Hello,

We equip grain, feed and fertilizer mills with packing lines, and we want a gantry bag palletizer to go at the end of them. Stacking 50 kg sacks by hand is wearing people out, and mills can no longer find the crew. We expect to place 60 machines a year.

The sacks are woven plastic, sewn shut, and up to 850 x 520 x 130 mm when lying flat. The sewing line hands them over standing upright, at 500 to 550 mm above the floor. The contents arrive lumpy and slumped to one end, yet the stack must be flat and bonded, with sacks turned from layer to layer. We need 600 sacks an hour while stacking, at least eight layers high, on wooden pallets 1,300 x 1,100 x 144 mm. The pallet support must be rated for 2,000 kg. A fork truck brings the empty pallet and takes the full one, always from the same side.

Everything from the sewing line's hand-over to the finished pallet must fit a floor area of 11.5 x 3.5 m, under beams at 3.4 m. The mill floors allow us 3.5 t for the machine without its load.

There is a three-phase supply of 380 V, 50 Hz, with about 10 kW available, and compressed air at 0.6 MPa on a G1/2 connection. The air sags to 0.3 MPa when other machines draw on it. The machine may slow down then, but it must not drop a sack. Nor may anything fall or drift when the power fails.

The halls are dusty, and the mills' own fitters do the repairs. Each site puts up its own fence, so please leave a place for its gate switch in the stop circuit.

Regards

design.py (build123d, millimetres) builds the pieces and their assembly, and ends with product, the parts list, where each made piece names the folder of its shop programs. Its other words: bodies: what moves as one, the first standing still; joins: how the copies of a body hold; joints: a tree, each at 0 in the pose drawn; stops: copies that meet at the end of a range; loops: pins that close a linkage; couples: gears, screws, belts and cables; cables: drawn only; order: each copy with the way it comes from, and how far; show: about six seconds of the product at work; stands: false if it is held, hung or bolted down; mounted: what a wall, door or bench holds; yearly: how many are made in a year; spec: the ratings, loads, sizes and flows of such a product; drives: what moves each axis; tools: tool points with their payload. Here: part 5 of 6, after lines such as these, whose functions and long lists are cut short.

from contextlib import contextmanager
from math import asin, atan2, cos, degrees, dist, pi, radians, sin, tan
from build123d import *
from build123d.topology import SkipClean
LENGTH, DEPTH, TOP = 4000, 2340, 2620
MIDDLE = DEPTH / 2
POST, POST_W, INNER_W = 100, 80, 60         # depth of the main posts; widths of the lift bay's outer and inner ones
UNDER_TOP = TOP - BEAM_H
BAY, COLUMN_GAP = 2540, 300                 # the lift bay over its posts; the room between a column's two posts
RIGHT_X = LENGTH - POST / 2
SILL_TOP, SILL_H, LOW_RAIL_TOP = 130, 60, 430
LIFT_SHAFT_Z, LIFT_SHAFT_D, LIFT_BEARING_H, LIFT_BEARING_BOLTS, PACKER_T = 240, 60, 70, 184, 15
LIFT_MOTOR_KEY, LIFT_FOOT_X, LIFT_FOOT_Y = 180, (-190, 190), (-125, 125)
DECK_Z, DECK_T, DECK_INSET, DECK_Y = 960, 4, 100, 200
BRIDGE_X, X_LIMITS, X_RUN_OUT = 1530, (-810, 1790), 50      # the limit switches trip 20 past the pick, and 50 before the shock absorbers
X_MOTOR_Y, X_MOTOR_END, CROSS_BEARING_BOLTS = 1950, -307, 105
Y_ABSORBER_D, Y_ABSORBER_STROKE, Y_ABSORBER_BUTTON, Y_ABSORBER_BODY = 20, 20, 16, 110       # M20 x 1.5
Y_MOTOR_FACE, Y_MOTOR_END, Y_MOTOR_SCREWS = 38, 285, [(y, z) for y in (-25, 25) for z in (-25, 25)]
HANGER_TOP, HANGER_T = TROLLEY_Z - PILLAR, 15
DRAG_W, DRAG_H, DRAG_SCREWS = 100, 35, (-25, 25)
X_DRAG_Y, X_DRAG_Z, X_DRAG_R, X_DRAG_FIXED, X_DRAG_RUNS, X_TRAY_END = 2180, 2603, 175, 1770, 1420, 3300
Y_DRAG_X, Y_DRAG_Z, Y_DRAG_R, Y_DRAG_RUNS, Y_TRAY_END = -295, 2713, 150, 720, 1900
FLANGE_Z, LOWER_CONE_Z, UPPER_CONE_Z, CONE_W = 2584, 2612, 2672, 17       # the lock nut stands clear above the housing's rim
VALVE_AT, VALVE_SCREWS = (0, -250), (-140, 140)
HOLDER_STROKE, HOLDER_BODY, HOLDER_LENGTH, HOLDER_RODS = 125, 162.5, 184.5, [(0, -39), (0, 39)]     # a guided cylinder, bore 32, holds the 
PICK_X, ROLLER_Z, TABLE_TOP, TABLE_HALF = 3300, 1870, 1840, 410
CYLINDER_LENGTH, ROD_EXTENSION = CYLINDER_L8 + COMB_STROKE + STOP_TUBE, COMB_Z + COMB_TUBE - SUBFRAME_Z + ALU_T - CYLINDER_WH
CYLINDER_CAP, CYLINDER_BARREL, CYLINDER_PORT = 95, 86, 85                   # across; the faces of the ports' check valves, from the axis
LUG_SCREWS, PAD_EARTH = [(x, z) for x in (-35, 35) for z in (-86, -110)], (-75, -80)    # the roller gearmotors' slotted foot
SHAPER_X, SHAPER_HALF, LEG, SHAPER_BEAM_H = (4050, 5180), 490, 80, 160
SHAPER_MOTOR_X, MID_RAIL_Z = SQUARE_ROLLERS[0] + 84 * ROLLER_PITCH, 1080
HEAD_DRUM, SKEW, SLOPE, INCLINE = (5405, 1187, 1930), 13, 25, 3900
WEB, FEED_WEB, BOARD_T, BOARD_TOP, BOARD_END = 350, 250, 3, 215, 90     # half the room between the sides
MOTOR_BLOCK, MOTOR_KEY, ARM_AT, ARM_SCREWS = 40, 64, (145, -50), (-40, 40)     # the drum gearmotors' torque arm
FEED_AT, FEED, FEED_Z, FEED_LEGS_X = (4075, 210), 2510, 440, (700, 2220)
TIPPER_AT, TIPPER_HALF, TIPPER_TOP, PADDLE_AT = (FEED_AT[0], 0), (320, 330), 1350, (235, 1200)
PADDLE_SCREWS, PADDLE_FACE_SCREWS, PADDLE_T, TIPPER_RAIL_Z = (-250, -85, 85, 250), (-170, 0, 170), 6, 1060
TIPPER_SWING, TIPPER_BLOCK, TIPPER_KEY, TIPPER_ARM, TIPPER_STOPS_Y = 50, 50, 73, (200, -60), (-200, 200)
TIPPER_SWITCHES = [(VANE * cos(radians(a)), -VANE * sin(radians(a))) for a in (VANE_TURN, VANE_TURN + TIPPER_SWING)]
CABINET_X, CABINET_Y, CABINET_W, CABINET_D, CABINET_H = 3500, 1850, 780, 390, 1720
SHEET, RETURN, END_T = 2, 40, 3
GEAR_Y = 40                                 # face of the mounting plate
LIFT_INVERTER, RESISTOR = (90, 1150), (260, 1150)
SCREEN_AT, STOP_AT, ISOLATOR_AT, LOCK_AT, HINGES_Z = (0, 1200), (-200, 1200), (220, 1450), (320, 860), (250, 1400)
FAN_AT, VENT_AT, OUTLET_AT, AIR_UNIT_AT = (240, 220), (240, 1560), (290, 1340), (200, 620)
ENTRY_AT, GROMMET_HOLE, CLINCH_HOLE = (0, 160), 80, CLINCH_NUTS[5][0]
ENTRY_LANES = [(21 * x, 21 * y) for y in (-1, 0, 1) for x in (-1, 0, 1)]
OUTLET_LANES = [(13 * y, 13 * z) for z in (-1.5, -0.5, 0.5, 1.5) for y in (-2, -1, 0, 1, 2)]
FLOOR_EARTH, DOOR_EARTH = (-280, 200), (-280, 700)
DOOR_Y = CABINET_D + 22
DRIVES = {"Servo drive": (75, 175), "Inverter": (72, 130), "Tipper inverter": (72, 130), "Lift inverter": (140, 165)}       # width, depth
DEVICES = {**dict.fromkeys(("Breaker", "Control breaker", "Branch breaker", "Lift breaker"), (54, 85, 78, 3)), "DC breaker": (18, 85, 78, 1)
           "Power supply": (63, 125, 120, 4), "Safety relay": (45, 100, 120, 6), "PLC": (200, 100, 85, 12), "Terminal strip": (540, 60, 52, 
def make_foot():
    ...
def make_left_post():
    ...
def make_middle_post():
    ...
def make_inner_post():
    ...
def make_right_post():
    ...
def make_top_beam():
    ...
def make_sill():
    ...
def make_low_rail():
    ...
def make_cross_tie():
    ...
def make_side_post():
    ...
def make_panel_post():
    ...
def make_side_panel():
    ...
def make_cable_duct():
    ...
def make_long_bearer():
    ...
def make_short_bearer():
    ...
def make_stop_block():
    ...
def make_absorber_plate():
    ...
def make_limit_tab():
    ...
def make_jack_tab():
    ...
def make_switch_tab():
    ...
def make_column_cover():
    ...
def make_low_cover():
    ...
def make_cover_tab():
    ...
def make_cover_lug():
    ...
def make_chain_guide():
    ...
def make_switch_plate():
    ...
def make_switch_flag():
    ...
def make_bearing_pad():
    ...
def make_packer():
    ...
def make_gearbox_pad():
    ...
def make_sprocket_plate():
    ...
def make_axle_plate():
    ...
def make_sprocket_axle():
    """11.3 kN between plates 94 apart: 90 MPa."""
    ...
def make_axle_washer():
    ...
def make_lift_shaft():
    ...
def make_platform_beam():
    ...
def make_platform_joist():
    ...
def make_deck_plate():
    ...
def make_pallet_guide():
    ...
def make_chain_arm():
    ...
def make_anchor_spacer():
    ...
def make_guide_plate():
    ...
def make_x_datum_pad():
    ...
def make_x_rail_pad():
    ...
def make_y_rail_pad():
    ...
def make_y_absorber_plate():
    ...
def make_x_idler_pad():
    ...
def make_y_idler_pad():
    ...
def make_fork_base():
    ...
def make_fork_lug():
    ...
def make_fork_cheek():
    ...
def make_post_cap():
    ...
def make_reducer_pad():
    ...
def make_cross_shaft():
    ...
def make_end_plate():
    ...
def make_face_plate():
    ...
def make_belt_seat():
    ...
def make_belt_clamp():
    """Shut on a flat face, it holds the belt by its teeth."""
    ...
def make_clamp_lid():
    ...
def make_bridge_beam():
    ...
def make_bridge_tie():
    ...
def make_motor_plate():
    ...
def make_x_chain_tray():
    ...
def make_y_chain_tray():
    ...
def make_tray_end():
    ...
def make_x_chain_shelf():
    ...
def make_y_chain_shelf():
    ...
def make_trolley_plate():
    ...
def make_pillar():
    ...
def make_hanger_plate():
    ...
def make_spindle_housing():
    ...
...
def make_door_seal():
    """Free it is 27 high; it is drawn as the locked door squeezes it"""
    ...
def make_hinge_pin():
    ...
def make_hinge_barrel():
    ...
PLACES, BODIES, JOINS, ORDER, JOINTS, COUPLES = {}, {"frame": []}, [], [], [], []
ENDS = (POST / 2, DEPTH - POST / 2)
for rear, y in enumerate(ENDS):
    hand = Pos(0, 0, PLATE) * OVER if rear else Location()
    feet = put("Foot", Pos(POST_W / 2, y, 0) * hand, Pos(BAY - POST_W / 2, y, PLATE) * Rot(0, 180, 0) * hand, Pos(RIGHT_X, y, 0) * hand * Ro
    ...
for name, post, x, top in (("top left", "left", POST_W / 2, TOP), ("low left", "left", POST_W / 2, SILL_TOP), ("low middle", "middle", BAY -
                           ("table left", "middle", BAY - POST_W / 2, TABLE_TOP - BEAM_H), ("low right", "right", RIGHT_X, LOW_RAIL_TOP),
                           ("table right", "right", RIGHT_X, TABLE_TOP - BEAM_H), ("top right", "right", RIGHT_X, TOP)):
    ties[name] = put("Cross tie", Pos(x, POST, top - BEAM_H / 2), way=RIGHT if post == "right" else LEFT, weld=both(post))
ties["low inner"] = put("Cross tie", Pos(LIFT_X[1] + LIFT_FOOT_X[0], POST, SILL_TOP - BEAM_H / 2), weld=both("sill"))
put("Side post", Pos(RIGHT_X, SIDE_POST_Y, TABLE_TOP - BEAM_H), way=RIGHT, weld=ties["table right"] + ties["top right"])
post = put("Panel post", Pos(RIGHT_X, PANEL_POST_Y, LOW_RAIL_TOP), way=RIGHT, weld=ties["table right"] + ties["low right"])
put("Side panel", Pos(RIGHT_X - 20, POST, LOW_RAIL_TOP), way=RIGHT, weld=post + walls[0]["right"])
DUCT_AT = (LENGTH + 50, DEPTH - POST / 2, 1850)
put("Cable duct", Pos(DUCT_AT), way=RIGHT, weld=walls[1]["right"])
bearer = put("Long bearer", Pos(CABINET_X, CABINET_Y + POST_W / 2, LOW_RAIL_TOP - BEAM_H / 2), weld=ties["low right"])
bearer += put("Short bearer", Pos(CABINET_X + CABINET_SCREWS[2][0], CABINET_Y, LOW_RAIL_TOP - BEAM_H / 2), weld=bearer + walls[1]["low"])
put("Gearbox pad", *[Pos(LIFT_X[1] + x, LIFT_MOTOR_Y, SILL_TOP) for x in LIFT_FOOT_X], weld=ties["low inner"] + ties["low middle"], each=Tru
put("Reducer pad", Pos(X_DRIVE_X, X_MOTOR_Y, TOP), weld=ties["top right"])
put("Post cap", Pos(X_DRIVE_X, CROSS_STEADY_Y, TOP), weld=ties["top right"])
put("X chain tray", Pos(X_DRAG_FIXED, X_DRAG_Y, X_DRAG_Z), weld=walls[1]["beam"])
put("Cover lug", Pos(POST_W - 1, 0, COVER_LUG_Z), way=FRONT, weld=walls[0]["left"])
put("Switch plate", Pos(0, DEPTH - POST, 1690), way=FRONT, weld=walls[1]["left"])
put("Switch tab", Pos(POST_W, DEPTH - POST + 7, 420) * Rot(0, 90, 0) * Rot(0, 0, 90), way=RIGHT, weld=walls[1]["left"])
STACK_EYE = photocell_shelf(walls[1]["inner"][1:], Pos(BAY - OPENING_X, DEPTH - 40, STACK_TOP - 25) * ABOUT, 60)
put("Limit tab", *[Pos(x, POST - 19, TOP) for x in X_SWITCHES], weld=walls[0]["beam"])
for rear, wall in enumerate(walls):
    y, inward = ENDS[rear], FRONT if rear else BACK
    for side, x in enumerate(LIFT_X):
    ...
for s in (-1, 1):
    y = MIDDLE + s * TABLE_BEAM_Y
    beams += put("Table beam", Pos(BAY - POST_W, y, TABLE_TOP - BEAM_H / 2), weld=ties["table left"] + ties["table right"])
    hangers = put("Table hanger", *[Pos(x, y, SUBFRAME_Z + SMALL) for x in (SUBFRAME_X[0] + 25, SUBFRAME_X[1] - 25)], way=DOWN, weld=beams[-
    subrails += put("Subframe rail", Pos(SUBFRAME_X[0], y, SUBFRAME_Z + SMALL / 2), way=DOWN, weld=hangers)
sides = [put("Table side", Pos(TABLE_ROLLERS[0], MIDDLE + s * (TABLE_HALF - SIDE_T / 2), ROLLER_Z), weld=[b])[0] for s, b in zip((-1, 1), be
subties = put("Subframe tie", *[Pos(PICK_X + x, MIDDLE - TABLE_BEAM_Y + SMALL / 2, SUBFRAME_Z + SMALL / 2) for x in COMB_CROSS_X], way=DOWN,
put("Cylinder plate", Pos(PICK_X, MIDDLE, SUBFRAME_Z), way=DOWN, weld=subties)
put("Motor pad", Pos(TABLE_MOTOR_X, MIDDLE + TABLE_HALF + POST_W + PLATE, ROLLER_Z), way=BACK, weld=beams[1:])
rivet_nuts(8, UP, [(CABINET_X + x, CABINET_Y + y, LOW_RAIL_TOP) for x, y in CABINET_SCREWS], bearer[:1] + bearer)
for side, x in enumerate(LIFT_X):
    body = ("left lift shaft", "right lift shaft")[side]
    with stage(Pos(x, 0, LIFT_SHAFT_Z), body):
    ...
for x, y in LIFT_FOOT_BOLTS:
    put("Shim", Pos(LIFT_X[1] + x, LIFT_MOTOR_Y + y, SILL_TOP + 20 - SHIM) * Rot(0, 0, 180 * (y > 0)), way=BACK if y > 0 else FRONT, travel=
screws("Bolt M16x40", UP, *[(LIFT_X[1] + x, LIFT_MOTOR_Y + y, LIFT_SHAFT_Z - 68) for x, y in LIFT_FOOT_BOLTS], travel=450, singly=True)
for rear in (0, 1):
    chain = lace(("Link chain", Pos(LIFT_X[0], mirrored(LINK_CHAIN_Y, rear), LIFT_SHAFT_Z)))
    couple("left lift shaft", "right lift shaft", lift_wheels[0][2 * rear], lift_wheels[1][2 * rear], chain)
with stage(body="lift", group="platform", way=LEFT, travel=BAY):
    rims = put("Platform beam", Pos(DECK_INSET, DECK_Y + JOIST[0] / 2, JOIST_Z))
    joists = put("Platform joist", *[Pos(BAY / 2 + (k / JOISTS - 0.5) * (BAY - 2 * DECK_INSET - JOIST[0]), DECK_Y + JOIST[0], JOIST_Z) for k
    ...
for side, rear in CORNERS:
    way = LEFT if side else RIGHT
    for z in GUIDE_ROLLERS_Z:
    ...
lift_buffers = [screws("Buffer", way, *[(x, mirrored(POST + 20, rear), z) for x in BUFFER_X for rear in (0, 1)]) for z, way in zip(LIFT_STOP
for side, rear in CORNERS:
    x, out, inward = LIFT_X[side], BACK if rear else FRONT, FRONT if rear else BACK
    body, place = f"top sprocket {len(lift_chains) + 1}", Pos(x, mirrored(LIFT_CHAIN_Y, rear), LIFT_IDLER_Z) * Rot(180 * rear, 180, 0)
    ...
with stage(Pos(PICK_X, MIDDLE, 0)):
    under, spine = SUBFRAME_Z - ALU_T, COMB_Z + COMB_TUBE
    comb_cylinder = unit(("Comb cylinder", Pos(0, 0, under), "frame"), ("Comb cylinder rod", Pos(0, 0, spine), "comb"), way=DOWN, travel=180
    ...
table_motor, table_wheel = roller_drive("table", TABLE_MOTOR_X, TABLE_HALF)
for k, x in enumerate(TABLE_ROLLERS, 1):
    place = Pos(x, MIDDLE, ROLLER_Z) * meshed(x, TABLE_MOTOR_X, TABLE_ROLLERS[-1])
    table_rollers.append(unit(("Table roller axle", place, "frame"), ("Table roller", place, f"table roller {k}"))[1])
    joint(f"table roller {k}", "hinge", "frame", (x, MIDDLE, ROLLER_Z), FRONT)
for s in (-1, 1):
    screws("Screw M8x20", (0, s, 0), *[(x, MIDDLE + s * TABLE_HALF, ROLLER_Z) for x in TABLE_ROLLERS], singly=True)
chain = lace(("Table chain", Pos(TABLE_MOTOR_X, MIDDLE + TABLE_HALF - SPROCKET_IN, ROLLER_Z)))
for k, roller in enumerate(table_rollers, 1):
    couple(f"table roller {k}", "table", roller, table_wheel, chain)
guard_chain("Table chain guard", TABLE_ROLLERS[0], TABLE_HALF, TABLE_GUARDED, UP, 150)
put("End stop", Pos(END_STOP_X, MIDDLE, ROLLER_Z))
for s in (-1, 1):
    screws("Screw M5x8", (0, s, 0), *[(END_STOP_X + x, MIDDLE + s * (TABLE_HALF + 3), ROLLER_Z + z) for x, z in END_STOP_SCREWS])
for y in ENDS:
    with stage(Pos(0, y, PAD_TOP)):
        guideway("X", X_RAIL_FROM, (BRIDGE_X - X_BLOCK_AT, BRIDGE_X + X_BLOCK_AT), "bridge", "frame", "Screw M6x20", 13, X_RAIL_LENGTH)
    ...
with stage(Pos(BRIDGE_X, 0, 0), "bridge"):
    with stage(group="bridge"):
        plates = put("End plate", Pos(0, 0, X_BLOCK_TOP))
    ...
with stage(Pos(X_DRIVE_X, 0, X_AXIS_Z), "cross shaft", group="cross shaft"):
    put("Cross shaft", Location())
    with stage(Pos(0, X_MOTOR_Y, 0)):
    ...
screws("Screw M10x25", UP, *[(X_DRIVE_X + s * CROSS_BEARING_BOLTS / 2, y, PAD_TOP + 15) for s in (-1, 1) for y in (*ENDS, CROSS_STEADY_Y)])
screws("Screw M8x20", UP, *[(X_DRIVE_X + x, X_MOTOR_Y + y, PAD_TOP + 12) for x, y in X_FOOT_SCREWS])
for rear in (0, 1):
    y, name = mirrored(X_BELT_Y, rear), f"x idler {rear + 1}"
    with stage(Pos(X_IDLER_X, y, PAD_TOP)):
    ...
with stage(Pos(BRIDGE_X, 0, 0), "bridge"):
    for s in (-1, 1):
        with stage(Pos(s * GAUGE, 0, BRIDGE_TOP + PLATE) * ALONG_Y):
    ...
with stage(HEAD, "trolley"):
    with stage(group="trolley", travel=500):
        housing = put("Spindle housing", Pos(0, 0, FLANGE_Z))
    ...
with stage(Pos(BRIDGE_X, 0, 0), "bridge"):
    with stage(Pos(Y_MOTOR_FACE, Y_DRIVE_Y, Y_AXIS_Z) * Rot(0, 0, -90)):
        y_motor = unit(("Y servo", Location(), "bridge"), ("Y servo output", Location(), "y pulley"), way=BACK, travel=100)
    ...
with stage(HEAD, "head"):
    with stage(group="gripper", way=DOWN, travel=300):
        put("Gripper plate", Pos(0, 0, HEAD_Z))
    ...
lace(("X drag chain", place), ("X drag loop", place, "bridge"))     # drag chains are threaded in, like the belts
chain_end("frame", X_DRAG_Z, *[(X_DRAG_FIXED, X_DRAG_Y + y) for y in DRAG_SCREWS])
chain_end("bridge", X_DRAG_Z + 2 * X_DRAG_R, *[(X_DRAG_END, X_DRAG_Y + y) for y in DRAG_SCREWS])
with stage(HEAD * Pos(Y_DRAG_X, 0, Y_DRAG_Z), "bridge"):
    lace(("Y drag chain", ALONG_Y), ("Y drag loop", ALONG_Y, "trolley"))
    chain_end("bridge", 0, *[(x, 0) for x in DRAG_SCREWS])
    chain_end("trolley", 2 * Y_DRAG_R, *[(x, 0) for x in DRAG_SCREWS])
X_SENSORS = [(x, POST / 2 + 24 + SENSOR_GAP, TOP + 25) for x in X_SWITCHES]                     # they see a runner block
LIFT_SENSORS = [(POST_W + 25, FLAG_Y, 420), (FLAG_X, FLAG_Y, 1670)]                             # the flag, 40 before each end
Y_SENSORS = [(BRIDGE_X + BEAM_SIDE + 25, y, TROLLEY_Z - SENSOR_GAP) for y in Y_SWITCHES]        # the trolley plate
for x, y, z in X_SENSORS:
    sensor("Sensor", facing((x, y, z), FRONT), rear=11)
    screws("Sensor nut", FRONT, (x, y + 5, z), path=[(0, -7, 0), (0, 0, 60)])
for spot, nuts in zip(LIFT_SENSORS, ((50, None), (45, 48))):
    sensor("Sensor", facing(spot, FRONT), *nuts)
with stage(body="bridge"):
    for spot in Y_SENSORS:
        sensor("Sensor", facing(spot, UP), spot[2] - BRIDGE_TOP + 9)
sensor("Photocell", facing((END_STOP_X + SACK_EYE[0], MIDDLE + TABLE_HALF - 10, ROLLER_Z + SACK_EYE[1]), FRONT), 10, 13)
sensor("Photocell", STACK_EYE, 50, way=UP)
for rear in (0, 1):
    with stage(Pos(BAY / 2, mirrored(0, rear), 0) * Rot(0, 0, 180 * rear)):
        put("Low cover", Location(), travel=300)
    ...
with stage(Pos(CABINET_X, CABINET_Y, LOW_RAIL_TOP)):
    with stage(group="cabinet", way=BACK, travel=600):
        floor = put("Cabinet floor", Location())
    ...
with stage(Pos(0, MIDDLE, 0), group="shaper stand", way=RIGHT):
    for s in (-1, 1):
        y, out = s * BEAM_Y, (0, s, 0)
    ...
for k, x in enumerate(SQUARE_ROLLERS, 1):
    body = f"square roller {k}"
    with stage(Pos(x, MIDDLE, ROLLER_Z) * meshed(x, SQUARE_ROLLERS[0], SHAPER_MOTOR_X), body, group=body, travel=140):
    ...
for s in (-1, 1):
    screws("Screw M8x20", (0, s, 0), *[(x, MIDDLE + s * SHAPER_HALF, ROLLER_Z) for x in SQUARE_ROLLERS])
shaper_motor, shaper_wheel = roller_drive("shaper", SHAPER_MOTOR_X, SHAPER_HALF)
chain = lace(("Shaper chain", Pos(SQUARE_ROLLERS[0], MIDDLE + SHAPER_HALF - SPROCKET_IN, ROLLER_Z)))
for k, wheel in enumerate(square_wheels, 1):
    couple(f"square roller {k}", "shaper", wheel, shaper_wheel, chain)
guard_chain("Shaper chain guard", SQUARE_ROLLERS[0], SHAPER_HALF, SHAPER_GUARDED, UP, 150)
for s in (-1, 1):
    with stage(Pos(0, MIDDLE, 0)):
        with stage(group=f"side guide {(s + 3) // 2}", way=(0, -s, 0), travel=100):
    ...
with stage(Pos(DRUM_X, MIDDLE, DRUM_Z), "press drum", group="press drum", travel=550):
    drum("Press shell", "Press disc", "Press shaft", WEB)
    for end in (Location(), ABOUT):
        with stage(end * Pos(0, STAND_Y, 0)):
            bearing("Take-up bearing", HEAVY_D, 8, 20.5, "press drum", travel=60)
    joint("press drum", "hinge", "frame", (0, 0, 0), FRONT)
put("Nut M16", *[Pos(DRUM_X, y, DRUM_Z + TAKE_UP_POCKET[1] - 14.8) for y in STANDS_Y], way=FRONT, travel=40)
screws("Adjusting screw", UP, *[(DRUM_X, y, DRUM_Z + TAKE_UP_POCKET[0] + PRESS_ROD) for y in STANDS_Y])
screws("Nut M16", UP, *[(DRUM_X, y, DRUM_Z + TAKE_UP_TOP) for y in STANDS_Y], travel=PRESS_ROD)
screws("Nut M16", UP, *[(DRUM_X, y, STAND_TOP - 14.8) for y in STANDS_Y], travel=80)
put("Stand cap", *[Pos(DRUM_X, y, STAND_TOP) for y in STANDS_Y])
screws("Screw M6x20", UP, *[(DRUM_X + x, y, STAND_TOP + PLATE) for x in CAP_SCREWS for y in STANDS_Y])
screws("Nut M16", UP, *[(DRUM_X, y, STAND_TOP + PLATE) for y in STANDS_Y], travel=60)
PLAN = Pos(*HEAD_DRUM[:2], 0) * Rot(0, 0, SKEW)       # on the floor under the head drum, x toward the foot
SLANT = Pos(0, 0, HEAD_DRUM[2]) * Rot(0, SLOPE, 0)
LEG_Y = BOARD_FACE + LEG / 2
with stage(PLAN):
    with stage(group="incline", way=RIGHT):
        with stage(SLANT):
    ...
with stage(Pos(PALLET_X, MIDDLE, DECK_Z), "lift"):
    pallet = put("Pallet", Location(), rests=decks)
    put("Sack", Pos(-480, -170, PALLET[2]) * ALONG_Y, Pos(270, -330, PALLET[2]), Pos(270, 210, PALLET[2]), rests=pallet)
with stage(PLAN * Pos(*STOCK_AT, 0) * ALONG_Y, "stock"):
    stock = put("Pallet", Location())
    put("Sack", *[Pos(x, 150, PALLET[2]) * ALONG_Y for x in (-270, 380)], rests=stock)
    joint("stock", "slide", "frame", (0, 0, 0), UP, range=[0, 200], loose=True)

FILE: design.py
# ======================================================================== cables and hoses
# Rails:  380 V 3~ 20 A from the works' supply (5 x 4 mm2), through the isolator and the C20 breaker, then two contactors in series,
#         to the branch breakers (10.2 kW in all): C10 for the servo drives, C10 for inverters 1 to 3, C10 for inverter 4 and the tipper's, C16 for the lift's.
#         24 V 10 A from the power supply behind the C6 breaker, through four 2 A breakers: PLC, screen and sensors; safety relay, contactors,
#         valves and fan; the lift's brake (1.5 A); the servo motors' brakes (1.6 A).
#         Air, 0.3 to 0.6 MPa, through the service unit.
# Earth:  each power cable has its core; door and cabinet have studs, and frame, shaper, incline, feed and tipper a lead each.
# Stop:   the buttons on the door and on the operator box lie in series in both channels of the safety relay; the box has its reset.
#         At once it opens every drive's quick-stop input and contactor 3, which breaks both leads of the lift's brake, whatever the inverter does.
#         Bridge and trolley, taken together, brake at 3.5 m/s2: from 1.5 and 1 m/s in 0.52 s and 460 mm. After 0.6 s the relay drops safe torque off on the servo drives and the lift's
#         inverter, contactors 1 and 2, and the dump valve; check valves keep jaws and holder shut and the comb up. If the mains fail, the springs
#         apply the brakes of lift, bridge (8 N m: 210 mm), trolley, head and tipper, and a backstop holds the climbing belt.
#         The machine comes without a fence: the site's fence, gate switch and light curtain go into this circuit before it runs.
# Bridge, trolley, turn:  servo drives 1, 2, 3; 4 x 1.5 mm2 (13, 8 and 5 A at peak) with a pair for the brake, and an encoder cable each.
# Lift:   the 4 kW inverter with its resistor; 4 x 2.5 mm2 (11 A at peak), an encoder cable, and a brake cable from the inverter's relay through contactor 3.
# Table, shaper, incline, feed:  inverters 1 to 4; 4 x 1.5 mm2 each (3 A at peak).
# Tipper: the 1.5 kW inverter; 7 x 1.5 mm2 (6 A at peak), with the brake's cores on its relay, behind contactors 1 and 2.
# PLC inputs:   two limit switches each for bridge, trolley and lift, the head's home switch, the tipper's two switches, the photocells for the sack at the
#         tipper, the sack on the table and the top of pallet or stack, the reed switches of all three cylinders, the start button, the safety relay's state.
#         Outputs: the valves of jaws, holder and comb; a bus to drives and screen. The lift rises only while table, shaper, incline and feed stand still.
# Cables are drawn by their routes, without plugs, clips and the turns that they take in the wire ducts

CABLES = []
POWER, SIGNAL, EARTH, HOSE = "black rubber", "#6d7073 plastic", "#8fb020 plastic", "#2f7fd0 plastic"


def cable(d, finish, *corners):
    """A run through corners (x, y, z) or (x, y, z, radius); a body's name puts those after it on that body."""
    body, route, through = "frame", [], []
    for corner in corners:
        if isinstance(corner, str):
            body = corner
        elif not route or (Vector(tuple(corner)[:3]) - route[-1][1]).length > 1:
            route.append((body, Vector(tuple(corner)[:3]), (*corner, 4 * d)[3]))
    for k, ((first, a, ra), (second, b, rb)) in enumerate(zip(route, route[1:])):
        way, run = (b - a).normalized(), (b - a).length
        ra, rb = ra * (k > 0), rb * (k < len(route) - 2)
        marks = [(first, ra), (second, run - rb)] if ra + rb < run - 1 else [(first, run * ra / (ra + rb))]
        through += [[on, [round(v, 1) for v in a + way * s], [round(v, 3) for v in way]] for on, s in marks]
    CABLES.append({"d": d, "finish": finish, "through": through})


def on(piece, number, *points):
    return [(PLACES[piece][number - 1] * Pos(p)).position for p in points]


def inside(*points):
    return [Vector(CABINET_X, CABINET_Y, LOW_RAIL_TOP) + p for p in points]


def pole(piece, number, k, row):
    """Terminal k of a device's upper (1) or lower (-1) row, in the cabinet's coordinates."""
    width, high, deep, poles = DEVICES[piece]
    return on(piece, number, ((k + 0.5 - poles / 2) * width / poles, deep - 20, row * 0.38 * high))[0] - inside((0, 0, 0))[0]


def plug(piece, number, x):
    return on(piece, number, (x, DRIVES[piece][1] + 12, -70))[0] - inside((0, 0, 0))[0]


def panel_wire(d, a, b, depth, finish=POWER):
    cable(d, finish, *inside(a, (a.X, depth, a.Z), (b.X, depth, b.Z), b))


def door_wire(d, a, x, z, depth, drop, finish=POWER):
    """Past the hinges in a hanging loop."""
    side = 70 - CABINET_W / 2
    cable(d, finish, *inside(a, (a.X, 270, a.Z), (side, 270, a.Z - 80), (side, 270, drop)), "door",
          *inside((side, 350, drop), (side, 350, z - 90), (x, depth - 45, z - 90), (x, depth - 45, z), (x, depth, z)))


# ---- In the cabinet

door_wire(12, pole("Terminal strip", 1, 1, 1), ISOLATOR_AT[0] - 6, ISOLATOR_AT[1], DOOR_Y - 60, 620)
door_wire(12, pole("Breaker", 1, 1, 1), ISOLATOR_AT[0] + 6, ISOLATOR_AT[1], DOOR_Y - 60, 1000)
door_wire(6, pole("Safety relay", 1, 0, 1), *STOP_AT, DOOR_Y - 48, 900, SIGNAL)
door_wire(7, pole("PLC", 1, 0, 1), *SCREEN_AT, DOOR_Y - 32, 940, SIGNAL)
door_wire(4, pole("Terminal strip", 1, 0, 1), DOOR_EARTH[0], DOOR_EARTH[1] - 18, DOOR_Y - SHEET - 1.6, 560, EARTH)
start = pole("Terminal strip", 1, 0, -1)
cable(4, EARTH, *inside(start, (start.X, FLOOR_EARTH[1], start.Z), (FLOOR_EARTH[0] + 18, FLOOR_EARTH[1], 100), (FLOOR_EARTH[0] + 18, FLOOR_EARTH[1], END_T + 1.6)))
for a, b in ((("Breaker", 1, 2, 1), ("Control breaker", 1, 1, 1)), (("Breaker", 1, 1, -1), ("Contactor", 1, 1, 1)), (("Contactor", 1, 1, -1), ("Contactor", 2, 1, 1)),
             (("Control breaker", 1, 1, -1), ("Power supply", 1, 0, 1)), (("Branch breaker", 1, 2, -1), ("Branch breaker", 2, 0, -1)),
             (("Branch breaker", 2, 2, -1), ("Branch breaker", 3, 0, -1)), (("Branch breaker", 3, 2, -1), ("Lift breaker", 1, 0, -1))):
    panel_wire(10, pole(*a), pole(*b), 190)
panel_wire(10, pole("Contactor", 2, 1, -1), pole("Branch breaker", 1, 0, -1), 315)
SERVOS, CONVEYING = [("Servo drive", k) for k in (1, 2, 3)], [("Tipper inverter", 1)] + [("Inverter", k) for k in (4, 3, 2, 1)]
for breaker, fed in ((("Branch breaker", 1), SERVOS), (("Branch breaker", 2), CONVEYING[2:]), (("Branch breaker", 3), CONVEYING[:2]), (("Lift breaker", 1), [("Lift inverter", 1)])):
    panel_wire(10, pole(*breaker, 1, 1), plug(*fed[0], -22), 290)
    for a, b in zip(fed, fed[1:]):
        panel_wire(10, plug(*a, -22), plug(*b, -22), 262)

# 24 V
for a, b in ((("Power supply", 1, 3, -1), ("DC breaker", 4, 0, -1)), *[(("DC breaker", k + 1, 0, -1), ("DC breaker", k, 0, -1)) for k in (1, 2, 3)],
             (("DC breaker", 1, 0, 1), ("PLC", 1, 0, -1)), (("DC breaker", 2, 0, 1), ("Safety relay", 1, 5, -1)), (("DC breaker", 2, 0, 1), ("Terminal strip", 1, 2, 1)),
             (("PLC", 1, 11, -1), ("Terminal strip", 1, 17, 1))):
    panel_wire(5, pole(*a), pole(*b), 228, SIGNAL)
panel_wire(5, pole("Terminal strip", 1, 2, -1), Vector(55 - CABINET_W / 2, FAN_AT[0] - 50, FAN_AT[1] + 55), 150, SIGNAL)
panel_wire(5, pole("DC breaker", 4, 0, 1), plug(*SERVOS[0], -28), 275, SIGNAL)
panel_wire(5, plug(*SERVOS[0], -28), plug(*SERVOS[1], -28), 275, SIGNAL)
panel_wire(5, plug(*SERVOS[1], -28), plug(*SERVOS[2], -28), 275, SIGNAL)

# the lift's brake
panel_wire(5, pole("DC breaker", 3, 0, 1), plug("Lift inverter", 1, -48), 275, SIGNAL)
panel_wire(5, plug("Lift inverter", 1, -38), pole("Contactor", 3, 1, 1), 275, SIGNAL)
panel_wire(5, pole("Contactor", 3, 1, -1), pole("Terminal strip", 1, 11, 1), 190, SIGNAL)

# the safety relay's outputs: three contactors, the dump valve, its state to the PLC; quick stop and safe torque off run beside the bus to every drive
for k, row, b in ((2, 1, ("Contactor", 1, 2, 1)), (0, -1, ("Contactor", 2, 2, -1)), (4, -1, ("Contactor", 3, 0, 1)), (3, -1, ("Terminal strip", 1, 13, 1)), (5, 1, ("PLC", 1, 1, 1))):
    panel_wire(5, pole("Safety relay", 1, k, row), pole(*b), 238, SIGNAL)
chained = SERVOS + [("Lift inverter", 1)] + CONVEYING
for source, x in ((pole("PLC", 1, 1, -1), -10), (pole("Safety relay", 1, 1, -1), -2)):
    panel_wire(5, source, plug(*chained[0], x), 275, SIGNAL)
    for a, b in zip(chained, chained[1:]):
        panel_wire(5, plug(*a, x), plug(*b, x), 248, SIGNAL)
panel_wire(7, plug("Lift inverter", 1, 45), Vector(RESISTOR[0], GEAR_Y + 34, RESISTOR[1] - 70), 255)
panel_wire(12, plug("Lift inverter", 1, 20), pole("Terminal strip", 1, 6, 1), 300)
panel_wire(8, plug("Lift inverter", 1, 5), pole("Terminal strip", 1, 7, 1), 285, SIGNAL)


# ---- Through the cabinet's floor

def floor_lane(k, z):
    a, x, y = pole("Terminal strip", 1, 6 + k, -1), ENTRY_AT[0] + ENTRY_LANES[k][0], ENTRY_AT[1] + ENTRY_LANES[k][1]
    return inside(a, (a.X, y, a.Z), (x, y, 120), (x, y, z - LOW_RAIL_TOP))


def sill_run(k):
    """Along the rear sill, and over the bearing pad into the left column."""
    x, y, z, edge = POST_W + 10 + 8 * k, DEPTH - POST - 6, 100 - 10 * k, DEPTH - DECK_Y + 12
    return [*floor_lane(3 + 3 * k, 150 + 10 * k), (BAY - 500, 2080, 150 + 10 * k), (BAY - 600, 2080, z), (BAY - 750, y, z), (x + 300, y, z), (x, edge, z),
            (x, edge, 200), (x, ENDS[1] + 15, 200)]


cable(14, POWER, *floor_lane(0, 220), *on("Lift gearmotor", 1, (315, 180, -20), (315, 180, 205), (315, 40, 205)))
cable(9, SIGNAL, *floor_lane(1, 245), *on("Lift gearmotor", 1, (660, 170, 5), (660, 170, 95), (660, 95, 95)))
cable(7, POWER, *floor_lane(5, 260), *on("Lift gearmotor", 1, (620, 185, 20), (620, 185, 95), (620, 95, 95)))       # brake
for k in (0, 1):
    x, y, z = LIFT_SENSORS[k]
    run = sill_run(k)
    cable(5, SIGNAL, *run, (*run[-1][:2], z - 60), (x, y + 95, z - 40), (x, y + 95, z), (x, y + 60, z))
cable(18, POWER, *floor_lane(4, 9), (CABINET_X, DEPTH + 300, 9))
cable(7, SIGNAL, *floor_lane(7, 280), *on("Air unit", 1, (-38, -20, -770), (-38, -20, -28)))
cable(5, SIGNAL, *floor_lane(2, 295), *on("Air unit", 1, (-52, -20, -755), (-52, -20, -45), (-52, -130, -45), (-52, -400, 0)), *on("Comb cylinder", 1, (0, 200, -280), (0, CYLINDER_BARREL / 2, -280)))
cable(16, HOSE, *on("Air unit", 1, (-38, 90, 0), (-38, 330, 0), (-38, 330, -1042), (-38, 600, -1042)))
for z, port in ((12, -18), (-12, 15 - CYLINDER_LENGTH)):
    cable(10, HOSE, *on("Air unit", 1, (-38, -98, z), (-38, -400, z)), *on("Comb cylinder", 1, (0, 200, port), (0, CYLINDER_PORT, port)))


# ---- Through the cabinet's side

def outlet_lane(k, a, x):
    y, z = OUTLET_AT[0] + OUTLET_LANES[k][0], OUTLET_AT[1] + OUTLET_LANES[k][1]
    return inside(a, (a.X, y, a.Z), (a.X, y, z), (x - CABINET_X, y, z))


def up_the_duct(k, a, y):
    x, lane_y, lane = LENGTH + 48 + 13 * (k % 4), DUCT_AT[1] + 16 * (k // 4 - 1), outlet_lane(10 + k, a, LENGTH + 48 + 13 * (k % 4))
    top = TOP + 25 + 12 * (k // 4)
    return [*lane, (x, lane_y, lane[-1].Z), (x, lane_y, top), (x, y, top), (LENGTH - POST - 20, y, top)]


def through_x_chain(k):
    y, low, tip = X_DRAG_Y + 12 * (k - 3), X_DRAG_Z + DRAG_H / 2, X_DRAG_BEND - X_DRAG_R
    return [(X_TRAY_END + 200, y, low), "bridge", (tip, y, low, X_DRAG_R), (tip, y, low + 2 * X_DRAG_R, X_DRAG_R), (X_DRAG_END + 80 + 12 * k, y, low + 2 * X_DRAG_R)]


def through_y_chain(k, y, z):
    """From the x chain to the trolley, where it comes down to z behind the plates."""
    x, low, tip = BRIDGE_X + Y_DRAG_X + 12 * k - 18, Y_DRAG_Z + DRAG_H / 2, MIDDLE - Y_DRAG_RUNS / 2 - Y_DRAG_R
    high = low + 2 * Y_DRAG_R
    return [*through_x_chain(k), (X_DRAG_END + 80 + 12 * k, 2070, 2940), (x, 2050, 2860), (x, 2020, low), "trolley", (x, tip, low, Y_DRAG_R), (x, tip, high, Y_DRAG_R),
            (x, MIDDLE + y, high), (BRIDGE_X - 70, MIDDLE + y, high), (BRIDGE_X - 70, MIDDLE + y, z)]


def x_lane(k):
    return X_DRAG_Y + 12 * (k - 3)


for k, (d, finish, x, socket) in enumerate(((9, POWER, 10, 55), (7, SIGNAL, 24, 14))):
    cable(d, finish, *up_the_duct(k, plug("Servo drive", 3, x), x_lane(k)), *through_y_chain(k, 215 - socket, HANGER_TOP + 74), *on("Turn servo", 1, (-10, 215 - socket, 74)))
    cable(d, finish, *up_the_duct(4 + k, plug("Servo drive", 2, x), x_lane(5 + k)), *through_x_chain(5 + k),
          *on("Y servo", 1, (70, 120, 125), (0, Y_MOTOR_END - socket, 125), (0, Y_MOTOR_END - socket, 54)))
    cable(d + 2 - 2 * k, finish, *up_the_duct(6 + k, plug("Servo drive", 1, x), 2090 + 14 * k),
          *on("X servo", 1, (socket + X_MOTOR_END, 140 + 14 * k, -53), (socket + X_MOTOR_END, 140 + 14 * k, 140), (socket + X_MOTOR_END, 0, 140), (socket + X_MOTOR_END, 0, 79)))
    sensor = X_SENSORS[k]
    cable(5, SIGNAL, *up_the_duct(8 + k, pole("PLC", 1, 9 + k, -1), 2060 + 8 * k), (LENGTH - POST - 20, 2020, TOP - 10 - 8 * k), (LENGTH - POST - 20, POST + 5, TOP - 10 - 8 * k),
          (sensor[0] + 70, POST + 5, TOP - 10 - 8 * k), (sensor[0], sensor[1] + 95, TOP - 10), (sensor[0], sensor[1] + 95, sensor[2]), (sensor[0], sensor[1] + 60, sensor[2]))


COIL_TOP, COIL_FOOT, COIL_Y = FLANGE_Z + 80, FLANGE_Z + 22, (150, 175)


def round_the_spindle(y, x):
    """A coil of 2.4 turns from where it comes down to the valve. The head's turn opens it to a radius of 210 at most; the jaw cylinder keeps outside 225."""
    r, first, steps = dist((0, 0), (-70, y)), atan2(y, -70), 19
    turns = [(first + k * pi / 4, COIL_TOP + (COIL_FOOT - COIL_TOP) * k / steps) for k in range(1, steps + 1)]
    coil = [(BRIDGE_X + r * cos(a), MIDDLE + r * sin(a), z, 0.4 * r) for a, z in turns]
    return [*coil[:10], "head", *coil[10:], (BRIDGE_X + x, MIDDLE + VALVE_AT[1], COIL_FOOT)]


cable(8, SIGNAL, *up_the_duct(2, pole("PLC", 1, 6, -1), x_lane(2)), *through_y_chain(2, COIL_Y[0], COIL_TOP), *round_the_spindle(COIL_Y[0], 90), *on("Head valve", 1, (90, 0, 78)))
cable(10, HOSE, *on("Air unit", 1, (-39, -65, 90), (-39, -65, 1125), (150, 170, 1125), (700, 170, 1125)), (LENGTH - POST - 10, x_lane(3), 2330), (LENGTH - POST - 10, x_lane(3), X_DRAG_Z + DRAG_H / 2),
      *through_y_chain(3, COIL_Y[1], COIL_TOP), *round_the_spindle(COIL_Y[1], 0), *on("Head valve", 1, (0, 0, 62)))
cable(5, SIGNAL, "trolley", *on("Sensor", 1, (0, 0, -60), (0, 0, -100), (70, 0, -100)), (BRIDGE_X - 70, MIDDLE + 90, HANGER_TOP + 42), (BRIDGE_X - 70, MIDDLE + COIL_Y[0] - 4, HANGER_TOP + 20))
for x, port, out in ((-100, 30, -75), (-70, 138, -90)):
    cable(8, HOSE, "head", *on("Head valve", 1, (x, 0, 62), (x, 0, 100), (-250, 0, 100)), "jaw cylinder", *on("Jaw cylinder", 1, (out, -90, port), (out, 0, port), (-44, 0, port)))

for x, port in ((-20, -20), (-40, 20 - HOLDER_BODY)):
    cable(6, HOSE, "head", *on("Head valve", 1, (x, 32, 35)), *on("Holder cylinder", 1, (x, -98, 59), (0.4 * x, -98, port + 10), (0, -92, port), (0, -68, port)))
cable(4, SIGNAL, "head", *on("Head valve", 1, (70, 32, 25)), *on("Holder cylinder", 1, (50, -85, 49), (50, -85, -60), (50, -30, -60), (24, -30, -60)))
cable(4, SIGNAL, "head", *on("Head valve", 1, (90, 32, 40), (90, 60, 40), (-230, 60, 40)), "jaw cylinder", *on("Jaw cylinder", 1, (0, -90, 20), (0, -90, 80), (0, -42, 80)))
front, back = [Vector(x, y, z - 60) for x, y, z in Y_SENSORS]
cable(6, SIGNAL, *up_the_duct(3, pole("PLC", 1, 7, -1), x_lane(4)), *through_x_chain(4), (back.X, 2100, 2970), (back.X, 2100, back.Z - 40), back - (0, 0, 40), back)
cable(5, SIGNAL, "bridge", back - (0, -20, 44), front - (0, 0, 44), front)

for k, (d, finish, source, end) in enumerate((
        (5, SIGNAL, pole("PLC", 1, 8, -1), on("Photocell", 1, (0, 0, -100), (0, 0, -60))),
        (10, POWER, plug("Inverter", 1, 15), on("Roller gearmotor", 1, (137, 160, 142), (137, 104, 142))))):
    lane = outlet_lane(k, source, LENGTH - 60 + 14 * k)
    cable(d, finish, *lane, (lane[-1].X, end[0].Y, lane[-1].Z), (end[0].X, end[0].Y, lane[-1].Z), *end)


def past_the_shaper(k, source):
    lane, z = outlet_lane(2 + k, source, LENGTH + 130 + 12 * k), TABLE_TOP - 150 + 12 * k
    return [*lane, (lane[-1].X, MIDDLE + SHAPER_HALF + LEG + 8, z), (SHAPER_MOTOR_X - 100, MIDDLE + SHAPER_HALF + LEG + 8, z)]


def down_the_incline(k):
    slant = [(PLAN * SLANT * Pos(x, LEG_Y + LEG / 2 + 8, -70 + 12 * k)).position for x in (430, 3300)]
    return [(HEAD_DRUM[0], 1760, 1660 + 12 * k), *slant, *on_floor(3400, 630 + 15 * k)]


def on_floor(x, y):
    return [(PLAN * Pos(x, y, 5)).position]


def terminal_box(piece, number):
    return on(piece, number, (137, 170, 142), (137, 104, 142))


cable(10, POWER, *past_the_shaper(0, plug("Inverter", 2, 15)), *on("Roller gearmotor", 2, (137, 170, -180)), *terminal_box("Roller gearmotor", 2))
cable(10, POWER, *past_the_shaper(1, plug("Inverter", 3, 15)), *on("Drum gearmotor", 1, (137, 170, -220)), *terminal_box("Drum gearmotor", 1))
cable(10, POWER, *past_the_shaper(2, plug("Inverter", 4, 15)), *down_the_incline(0), *on_floor(FEED_AT[0] + FEED_WEB + OUTBOARD + 170, 630), *on("Drum gearmotor", 2, (137, 170, 5 - FEED_Z)), *terminal_box("Drum gearmotor", 2))
cable(10, POWER, *past_the_shaper(3, plug("Tipper inverter", 1, 15)), *down_the_incline(2), *on("Tipper gearmotor", 1, (PADDLE_AT[1] - 5, 190, 190), (168, 190, 190), (168, 113, 190)))
for k, source, x in ((4, pole("PLC", 1, 5, -1), 65), (5, pole("Safety relay", 1, 1, 1), 85)):       # start and sensors; the stop's two channels and the reset
    cable(9, SIGNAL, *past_the_shaper(k, source), *down_the_incline(2 * k - 7), *on_floor(TIPPER_AT[0] + TIPPER_HALF[0] + x + 140, 525 + 30 * k),
          *on("Operator box", 1, (x + 110, 0, -1145), (x, 0, -1145), (x, 0, -160)))


def at_the_tipper(*points):
    return [(PLAN * Pos(*TIPPER_AT, 0) * Pos(p)).position for p in points]


u, v = TIPPER_HALF
for k, (x, z) in enumerate(TIPPER_SWITCHES):
    low = TIPPER_RAIL_Z - 160 - 10 * k
    cable(5, SIGNAL, *on("Operator box", 1, (30 + 10 * k, 50, -160)), *at_the_tipper((u + 60 + 10 * k, 50 - v, low), (PADDLE_AT[0] + 40, 50 - v, low), (PADDLE_AT[0] + x, 8 - v, low)),
          *on("Sensor", 8 + k, (0, 0, -94), (0, 0, -60)))
eye = on("Photocell", 3, (0, 0, -62))[0]
cable(5, SIGNAL, *on("Operator box", 1, (30, 0, 160), (30, 0, 208)), *at_the_tipper((u, -v + 60, TIPPER_TOP + 8), (u, v, TIPPER_TOP + 8), (36 - u, v + 8, TIPPER_TOP + 8),
      (36 - u, v + 50, TIPPER_TOP + 8), (36 - u, v + 50, TIPPER_TOP - 110), (36 - u, v + 10, TIPPER_TOP - 200)), eye + (0, 0, 100), eye)
lane, eye = outlet_lane(8, pole("PLC", 1, 4, -1), RIGHT_X), on("Photocell", 2, (0, 0, -62))[0]
cable(5, SIGNAL, *lane, (RIGHT_X, DEPTH - POST - 28, lane[-1].Z), (RIGHT_X, DEPTH - POST - 28, UNDER_TOP - 10), (eye.X, DEPTH - POST - 28, UNDER_TOP - 10),
      (eye.X, eye.Y, UNDER_TOP - 10), eye)

# ---- Earth leads, from a motor's terminal box to its frame

for k in (1, 2):
    cable(4, EARTH, *on("Roller gearmotor", k, (97, 64, 142), (-100, 64, 142), (-100, 20, 60), (-100, 20, -40), (PAD_EARTH[0], 1.6, PAD_EARTH[1] + 18)))
for piece, k, (x, z), box, y in (*[("Drum gearmotor", k, ARM_AT, (137, 24, 142), -11) for k in (1, 2)], ("Tipper gearmotor", 1, TIPPER_ARM, (168, 33, 190), -20)):
    cable(4, EARTH, *on(piece, k, box, (box[0], y, box[2]), (x + 18, y, 10), (x + 18, -MOTOR_BLOCK / 2, z + 21.6)))


def copies(piece, shape):
    return [place * shape for place in PLACES[piece]]


if __name__ == "__main__":
    assembly = Compound(children=[
        *copies("Foot", make_foot()),  # Foot
        *copies("Left post", make_left_post()),  # Left post
        *copies("Middle post", make_middle_post()),  # Middle post
        *copies("Right post", make_right_post()),  # Right post
        *copies("Sill", make_sill()),  # Sill
        *copies("Low rail", make_low_rail()),  # Low rail
        *copies("Inner post", make_inner_post()),  # Inner post
        *copies("Top beam", make_top_beam()),  # Top beam
        *copies("X datum pad", make_x_datum_pad()),  # X datum pad
        *copies("X rail pad", make_x_rail_pad()),  # X rail pad
        *copies("Cross tie", make_cross_tie()),  # Cross tie
        *copies("Side post", make_side_post()),  # Side post
        *copies("Panel post", make_panel_post()),  # Panel post
        *copies("Side panel", make_side_panel()),  # Side panel
        *copies("Cable duct", make_cable_duct()),  # Cable duct
        *copies("Long bearer", make_long_bearer()),  # Long bearer
        *copies("Short bearer", make_short_bearer()),  # Short bearer
        *copies("Gearbox pad", make_gearbox_pad()),  # Gearbox pad
        *copies("Reducer pad", make_reducer_pad()),  # Reducer pad
        *copies("X chain tray", make_x_chain_tray()),  # X chain tray
        *copies("Cover lug", make_cover_lug()),  # Cover lug
        *copies("Switch plate", make_switch_plate()),  # Switch plate
        *copies("Switch tab", make_switch_tab()),  # Switch tab
        *copies("Cover tab", make_cover_tab()),  # Cover tab
        *copies("Limit tab", make_limit_tab()),  # Limit tab
        *copies("Bearing pad", make_bearing_pad()),  # Bearing pad
        *copies("Sprocket plate", make_sprocket_plate()),  # Sprocket plate
        *copies("Axle plate", make_axle_plate()),  # Axle plate
        *copies("Stop block", make_stop_block()),  # Stop block
        *copies("Chain guide", make_chain_guide()),  # Chain guide
        *copies("X idler pad", make_x_idler_pad()),  # X idler pad
        *copies("Jack tab", make_jack_tab()),  # Jack tab
        *copies("Post cap", make_post_cap()),  # Post cap
        *copies("Absorber plate", make_absorber_plate()),  # Absorber plate
        *copies("Table beam", make_table_beam()),  # Table beam
        *copies("Table hanger", make_table_hanger()),  # Table hanger
        *copies("Subframe rail", make_subframe_rail()),  # Subframe rail
        *copies("Table side", make_table_side()),  # Table side
        *copies("Subframe tie", make_subframe_tie()),  # Subframe tie
        *copies("Cylinder plate", make_cylinder_plate()),  # Cylinder plate
        *copies("Motor pad", make_motor_pad()),  # Motor pad
        *copies("Rivet nut M8", make_rivet_nut(8)),  # Rivet nut M8
        *copies("Lift shaft", make_lift_shaft()),  # Lift shaft
        *copies("Key 18", make_key(60)),  # Key 18
        *copies("Lift sprocket", make_lift_sprocket()),  # Lift sprocket
        *copies("Set screw M10x10", make_set_screw(10, 10)),  # Set screw M10x10
        *copies("Lift bearing", make_lift_bearing()),  # Lift bearing
        *copies("Lift bearing ring", make_lift_bearing_ring()),  # Lift bearing ring
        *copies("Packer", make_packer()),  # Packer
        *copies("Washer M16", make_washer(17, 30, 3)),  # Washer M16
        *copies("Bolt M16x60", make_bolt(16, 60)),  # Bolt M16x60
        *copies("Lift gearmotor", make_lift_gearmotor()),  # Lift gearmotor
        *copies("Lift gearmotor output", make_lift_gearmotor_output()),  # Lift gearmotor output
        *copies("Gearmotor key", make_key(LIFT_SHAFT_D, LIFT_MOTOR_KEY)),  # Gearmotor key
        *copies("Shim", make_shim()),  # Shim
        *copies("Bolt M16x40", make_bolt(16, 40)),  # Bolt M16x40
        *copies("Link chain", make_link_chain()),  # Link chain
        *copies("Platform beam", make_platform_beam()),  # Platform beam
        *copies("Platform joist", make_platform_joist()),  # Platform joist
        *copies("Chain arm", make_chain_arm()),  # Chain arm
        *copies("Guide plate", make_guide_plate()),  # Guide plate
        *copies("Switch flag", make_switch_flag()),  # Switch flag
        *copies("Deck plate", make_deck_plate()),  # Deck plate
        *copies("Pallet guide", make_pallet_guide()),  # Pallet guide
        *copies("Guide roller stud", make_guide_roller_stud()),  # Guide roller stud
        *copies("Guide roller", make_guide_roller()),  # Guide roller
        *copies("Nut M16", make_nut(16, 14.8)),  # Nut M16
        *copies("Buffer", make_buffer()),  # Buffer
        *copies("Top sprocket bush", make_top_sprocket_bush()),  # Top sprocket bush
        *copies("Top sprocket", make_top_sprocket()),  # Top sprocket
        *copies("Sprocket axle", make_sprocket_axle()),  # Sprocket axle
        *copies("Nut M12", make_nut(12, 10.8)),  # Nut M12
        *copies("Bolt M12x100", make_bolt(12, 100)),  # Bolt M12x100
        *copies("Axle washer", make_axle_washer()),  # Axle washer
        *copies("Screw M10x25", make_screw(10, 25)),  # Screw M10x25
        *copies("Lift chain", make_lift_chain()),  # Lift chain
        *copies("Attachment link", make_attachment_link()),  # Attachment link
        *copies("Anchor spacer", make_anchor_spacer()),  # Anchor spacer
        *copies("Screw M10x100", make_screw(10, 100)),  # Screw M10x100
        *copies("Comb cylinder", make_comb_cylinder()),  # Comb cylinder
        *copies("Comb cylinder rod", make_comb_cylinder_rod()),  # Comb cylinder rod
        *copies("Screw M8x25", make_screw(8, 25)),  # Screw M8x25
        *copies("Linear bush", make_linear_bush()),  # Linear bush
        *copies("Screw M5x16", make_screw(5, 16)),  # Screw M5x16
        *copies("Comb rail", make_comb_rail()),  # Comb rail
        *copies("Comb tie", make_comb_tie()),  # Comb tie
        *copies("Comb spine", make_comb_spine()),  # Comb spine
        *copies("Comb bar", make_comb_bar()),  # Comb bar
        *copies("Guide rod", make_guide_rod()),  # Guide rod
        *copies("Screw M10x30", make_screw(10, 30)),  # Screw M10x30
        *copies("Rod nut", make_nylon_nut(20, 18, 24)),  # Rod nut
        *copies("Earth lug", make_earth_lug()),  # Earth lug
        *copies("Screw M6x10", make_screw(6, 10)),  # Screw M6x10
        *copies("Roller gearmotor", make_roller_gearmotor()),  # Roller gearmotor
        *copies("Roller gearmotor output", make_roller_gearmotor_output()),  # Roller gearmotor output
        *copies("Screw M8x16", make_screw(8, 16)),  # Screw M8x16
        *copies("Motor sprocket", make_motor_sprocket()),  # Motor sprocket
        *copies("Set screw M6x6", make_set_screw(6, 6)),  # Set screw M6x6
        *copies("Table roller axle", make_table_roller_axle()),  # Table roller axle
        *copies("Table roller", make_table_roller()),  # Table roller
        *copies("Screw M8x20", make_screw(8, 20)),  # Screw M8x20
        *copies("Table chain", make_table_chain()),  # Table chain
        *copies("Table chain guard", make_table_chain_guard()),  # Table chain guard
        *copies("Clinch nut", make_clinch_nut(5)),  # Clinch nut
        *copies("Button screw M5x12", make_button_screw(5, 12)),  # Button screw M5x12
        *copies("End stop", make_end_stop()),  # End stop
        *copies("Screw M5x8", make_screw(5, 8)),  # Screw M5x8
        *copies("X rail", make_x_rail()),  # X rail
        *copies("X block", make_x_block()),  # X block
        *copies("Screw M6x20", make_screw(6, 20)),  # Screw M6x20
        *copies("Shock absorber", make_shock_absorber()),  # Shock absorber
        *copies("Absorber nut", make_absorber_nut()),  # Absorber nut
        *copies("End plate", make_end_plate()),  # End plate
        *copies("Bridge beam", make_bridge_beam()),  # Bridge beam
        *copies("Bridge tie", make_bridge_tie()),  # Bridge tie
        *copies("Y idler pad", make_y_idler_pad()),  # Y idler pad
        *copies("Motor plate", make_motor_plate()),  # Motor plate
        *copies("Y rail pad", make_y_rail_pad()),  # Y rail pad
        *copies("Y absorber plate", make_y_absorber_plate()),  # Y absorber plate
        *copies("Y chain tray", make_y_chain_tray()),  # Y chain tray
        *copies("Tray end", make_tray_end()),  # Tray end
        *copies("X chain shelf", make_x_chain_shelf()),  # X chain shelf
        *copies("Eye bolt", make_eye_bolt()),  # Eye bolt
        *copies("Screw M8x35", make_screw(8, 35)),  # Screw M8x35
        *copies("Nut M8", make_nut(8, 6.8)),  # Nut M8
        *copies("Nut M10", make_nut(10, 8.4)),  # Nut M10
        *copies("Screw M6x22", make_screw(6, 22)),  # Screw M6x22
        *copies("Face plate", make_face_plate()),  # Face plate
        *copies("Belt seat", make_belt_seat()),  # Belt seat
        *copies("Cross shaft", make_cross_shaft()),  # Cross shaft
        *copies("Key 8", make_key(25)),  # Key 8
        *copies("X servo", make_x_servo()),  # X servo
        *copies("X servo output", make_x_servo_output()),  # X servo output
        *copies("Cross bearing", make_cross_bearing()),  # Cross bearing
        *copies("Cross bearing ring", make_insert_ring()),  # Cross bearing ring
        *copies("X pulley", make_x_pulley()),  # X pulley
        *copies("Fork base", make_fork_base()),  # Fork base
        *copies("Fork cheek", make_fork_cheek()),  # Fork cheek
        *copies("Fork lug", make_fork_lug()),  # Fork lug
        *copies("Bolt M10x40", make_bolt(10, 40)),  # Bolt M10x40
        *copies("X idler bush", make_idler_bush()),  # X idler bush
        *copies("X idler", make_x_idler()),  # X idler
        *copies("Bolt M12x70", make_bolt(12, 70)),  # Bolt M12x70
        *copies("Belt clamp", make_belt_clamp()),  # Belt clamp
        *copies("X belt", make_x_belt()),  # X belt
        *copies("Clamp lid", make_clamp_lid()),  # Clamp lid
        *copies("Screw M6x25", make_screw(6, 25)),  # Screw M6x25
        *copies("Y rail", make_y_rail()),  # Y rail
        *copies("Y block", make_y_block()),  # Y block
        *copies("Y shock absorber", make_y_shock_absorber()),  # Y shock absorber
        *copies("Y absorber nut", make_nut(Y_ABSORBER_D, 10, 30)),  # Y absorber nut
        *copies("Spindle housing", make_spindle_housing()),  # Spindle housing
        *copies("Bearing cup", make_bearing_cup()),  # Bearing cup
        *copies("Bearing cone", make_bearing_cone()),  # Bearing cone
        *copies("Shaft seal", make_shaft_seal()),  # Shaft seal
        *copies("Spindle", make_spindle()),  # Spindle
        *copies("Lock nut", make_lock_nut()),  # Lock nut
        *copies("Hanger plate", make_hanger_plate()),  # Hanger plate
        *copies("Key 6", make_key(20)),  # Key 6
        *copies("Turn servo", make_turn_servo()),  # Turn servo
        *copies("Turn servo output", make_turn_servo_output()),  # Turn servo output
        *copies("Sensor", make_sensor()),  # Sensor
        *copies("Sensor nut", make_nut(12, 4, 17)),  # Sensor nut
        *copies("Pillar", make_pillar()),  # Pillar
        *copies("Trolley plate", make_trolley_plate()),  # Trolley plate
        *copies("Washer M5", make_washer(5.3, 10, 1)),  # Washer M5
        *copies("Screw M5x18", make_screw(5, 18)),  # Screw M5x18
        *copies("Y chain shelf", make_y_chain_shelf()),  # Y chain shelf
        *copies("Screw M6x12", make_screw(6, 12)),  # Screw M6x12
        *copies("Y servo", make_y_servo()),  # Y servo
        *copies("Y servo output", make_y_servo_output()),  # Y servo output
        *copies("Y pulley", make_y_pulley()),  # Y pulley
        *copies("Y idler bush", make_idler_bush()),  # Y idler bush
        *copies("Y idler", make_y_idler()),  # Y idler
        *copies("Y belt", make_y_belt()),  # Y belt
        *copies("Gripper plate", make_gripper_plate()),  # Gripper plate
        *copies("Cylinder cheek", make_cylinder_cheek()),  # Cylinder cheek
        *copies("Plain bush", make_plain_bush()),  # Plain bush
        *copies("Jaw shaft", make_jaw_shaft()),  # Jaw shaft
        *copies("Jaw lever", make_jaw_lever()),  # Jaw lever
        *copies("Jaw arm", make_jaw_arm()),  # Jaw arm
        *copies("Finger bar", make_finger_bar()),  # Finger bar
        *copies("Tine", make_tine()),  # Tine
        *copies("Jaw bearing", make_jaw_bearing()),  # Jaw bearing
        *copies("Jaw bearing ring", make_jaw_bearing_ring()),  # Jaw bearing ring
        *copies("Jaw crank", make_jaw_crank()),  # Jaw crank
        *copies("Dowel", make_dowel()),  # Dowel
        *copies("Steady half", make_steady_half()),  # Steady half
        *copies("Screw M8x90", make_screw(8, 90)),  # Screw M8x90
        *copies("Grease nipple", make_grease_nipple()),  # Grease nipple
        *copies("Jaw link", make_jaw_link()),  # Jaw link
        *copies("Shoulder screw", make_shoulder_screw()),  # Shoulder screw
        *copies("Jaw cylinder", make_jaw_cylinder()),  # Jaw cylinder
        *copies("Jaw cylinder rod", make_jaw_cylinder_rod()),  # Jaw cylinder rod
        *copies("Head valve", make_head_valve()),  # Head valve
        *copies("Screw M6x16", make_screw(6, 16)),  # Screw M6x16
        *copies("Head plate", make_head_plate()),  # Head plate
        *copies("Home dog", make_home_dog()),  # Home dog
        *copies("Bolt M10x60", make_bolt(10, 60)),  # Bolt M10x60
        *copies("Holder cylinder", make_holder_cylinder()),  # Holder cylinder
        *copies("Holder cylinder rod", make_holder_cylinder_rod()),  # Holder cylinder rod
        *copies("Holder base", make_holder_base()),  # Holder base
        *copies("Holder plate", make_holder_plate()),  # Holder plate
        *copies("Holder rubber", make_holder_rubber()),  # Holder rubber
        *copies("Button screw M8x16", make_button_screw(8, 16)),  # Button screw M8x16
        *copies("X drag chain", make_x_drag_chain()),  # X drag chain
        *copies("X drag loop", make_x_drag_loop()),  # X drag loop
        *copies("Nylon nut M6", make_nylon_nut(6, 5.2, 7)),  # Nylon nut M6
        *copies("Y drag chain", make_y_drag_chain()),  # Y drag chain
        *copies("Y drag loop", make_y_drag_loop()),  # Y drag loop
        *copies("Photocell", make_sensor()),  # Photocell
        *copies("Low cover", make_low_cover()),  # Low cover
        *copies("Button screw M6x8", make_button_screw(6, 8)),  # Button screw M6x8
        *copies("Column cover", make_column_cover()),  # Column cover
        *copies("Clinch nut M6", make_clinch_nut(6)),  # Clinch nut M6
        *copies("Cabinet floor", make_cabinet_floor()),  # Cabinet floor
        *copies("Cabinet fan side", make_cabinet_fan_side()),  # Cabinet fan side
        *copies("Cabinet cable side", make_cabinet_cable_side()),  # Cabinet cable side
        *copies("Mounting plate", make_mounting_plate()),  # Mounting plate
        *copies("Cabinet strip", make_cabinet_strip()),  # Cabinet strip
        *copies("Cabinet end", make_cabinet_end()),  # Cabinet end
        *copies("Hinge pin", make_hinge_pin()),  # Hinge pin
        *copies("Earth stud", make_earth_stud()),  # Earth stud
        *copies("Nut M6", make_nut(6, 5.2)),  # Nut M6
        *copies("Floor grommet", make_floor_grommet()),  # Floor grommet
        *copies("Side grommet", make_side_grommet()),  # Side grommet
        *copies("Back panel", make_back_panel()),  # Back panel
        *copies("Button screw M5x10", make_button_screw(5, 10)),  # Button screw M5x10
        *copies("Servo drive", make_servo_drive()),  # Servo drive
        *copies("Inverter", make_inverter()),  # Inverter
        *copies("Tipper inverter", make_inverter()),  # Tipper inverter
        *copies("Lift inverter", make_lift_inverter()),  # Lift inverter
        *copies("Braking resistor", make_braking_resistor()),  # Braking resistor

        *copies("Wire duct", make_wire_duct()),  # Wire duct
        *copies("DIN rail", make_din_rail()),  # DIN rail
        *copies("Breaker", make_breaker()),  # Breaker
        *copies("Control breaker", make_breaker()),  # Control breaker
        *copies("Contactor", make_contactor()),  # Contactor
        *copies("Safety relay", make_safety_relay()),  # Safety relay
        *copies("Power supply", make_power_supply()),  # Power supply
        *copies("PLC", make_plc()),  # PLC
        *copies("Branch breaker", make_breaker()),  # Branch breaker
        *copies("Lift breaker", make_breaker()),  # Lift breaker
        *copies("DC breaker", make_dc_breaker()),  # DC breaker
        *copies("Terminal strip", make_terminal_strip()),  # Terminal strip
        *copies("Filter fan", make_filter_fan()),  # Filter fan
        *copies("Outlet filter", make_outlet_filter()),  # Outlet filter
        *copies("Air unit", make_air_unit()),  # Air unit
        *copies("Door", make_door()),  # Door
        *copies("Hinge barrel", make_hinge_barrel()),  # Hinge barrel
        *copies("Door seal", make_door_seal()),  # Door seal
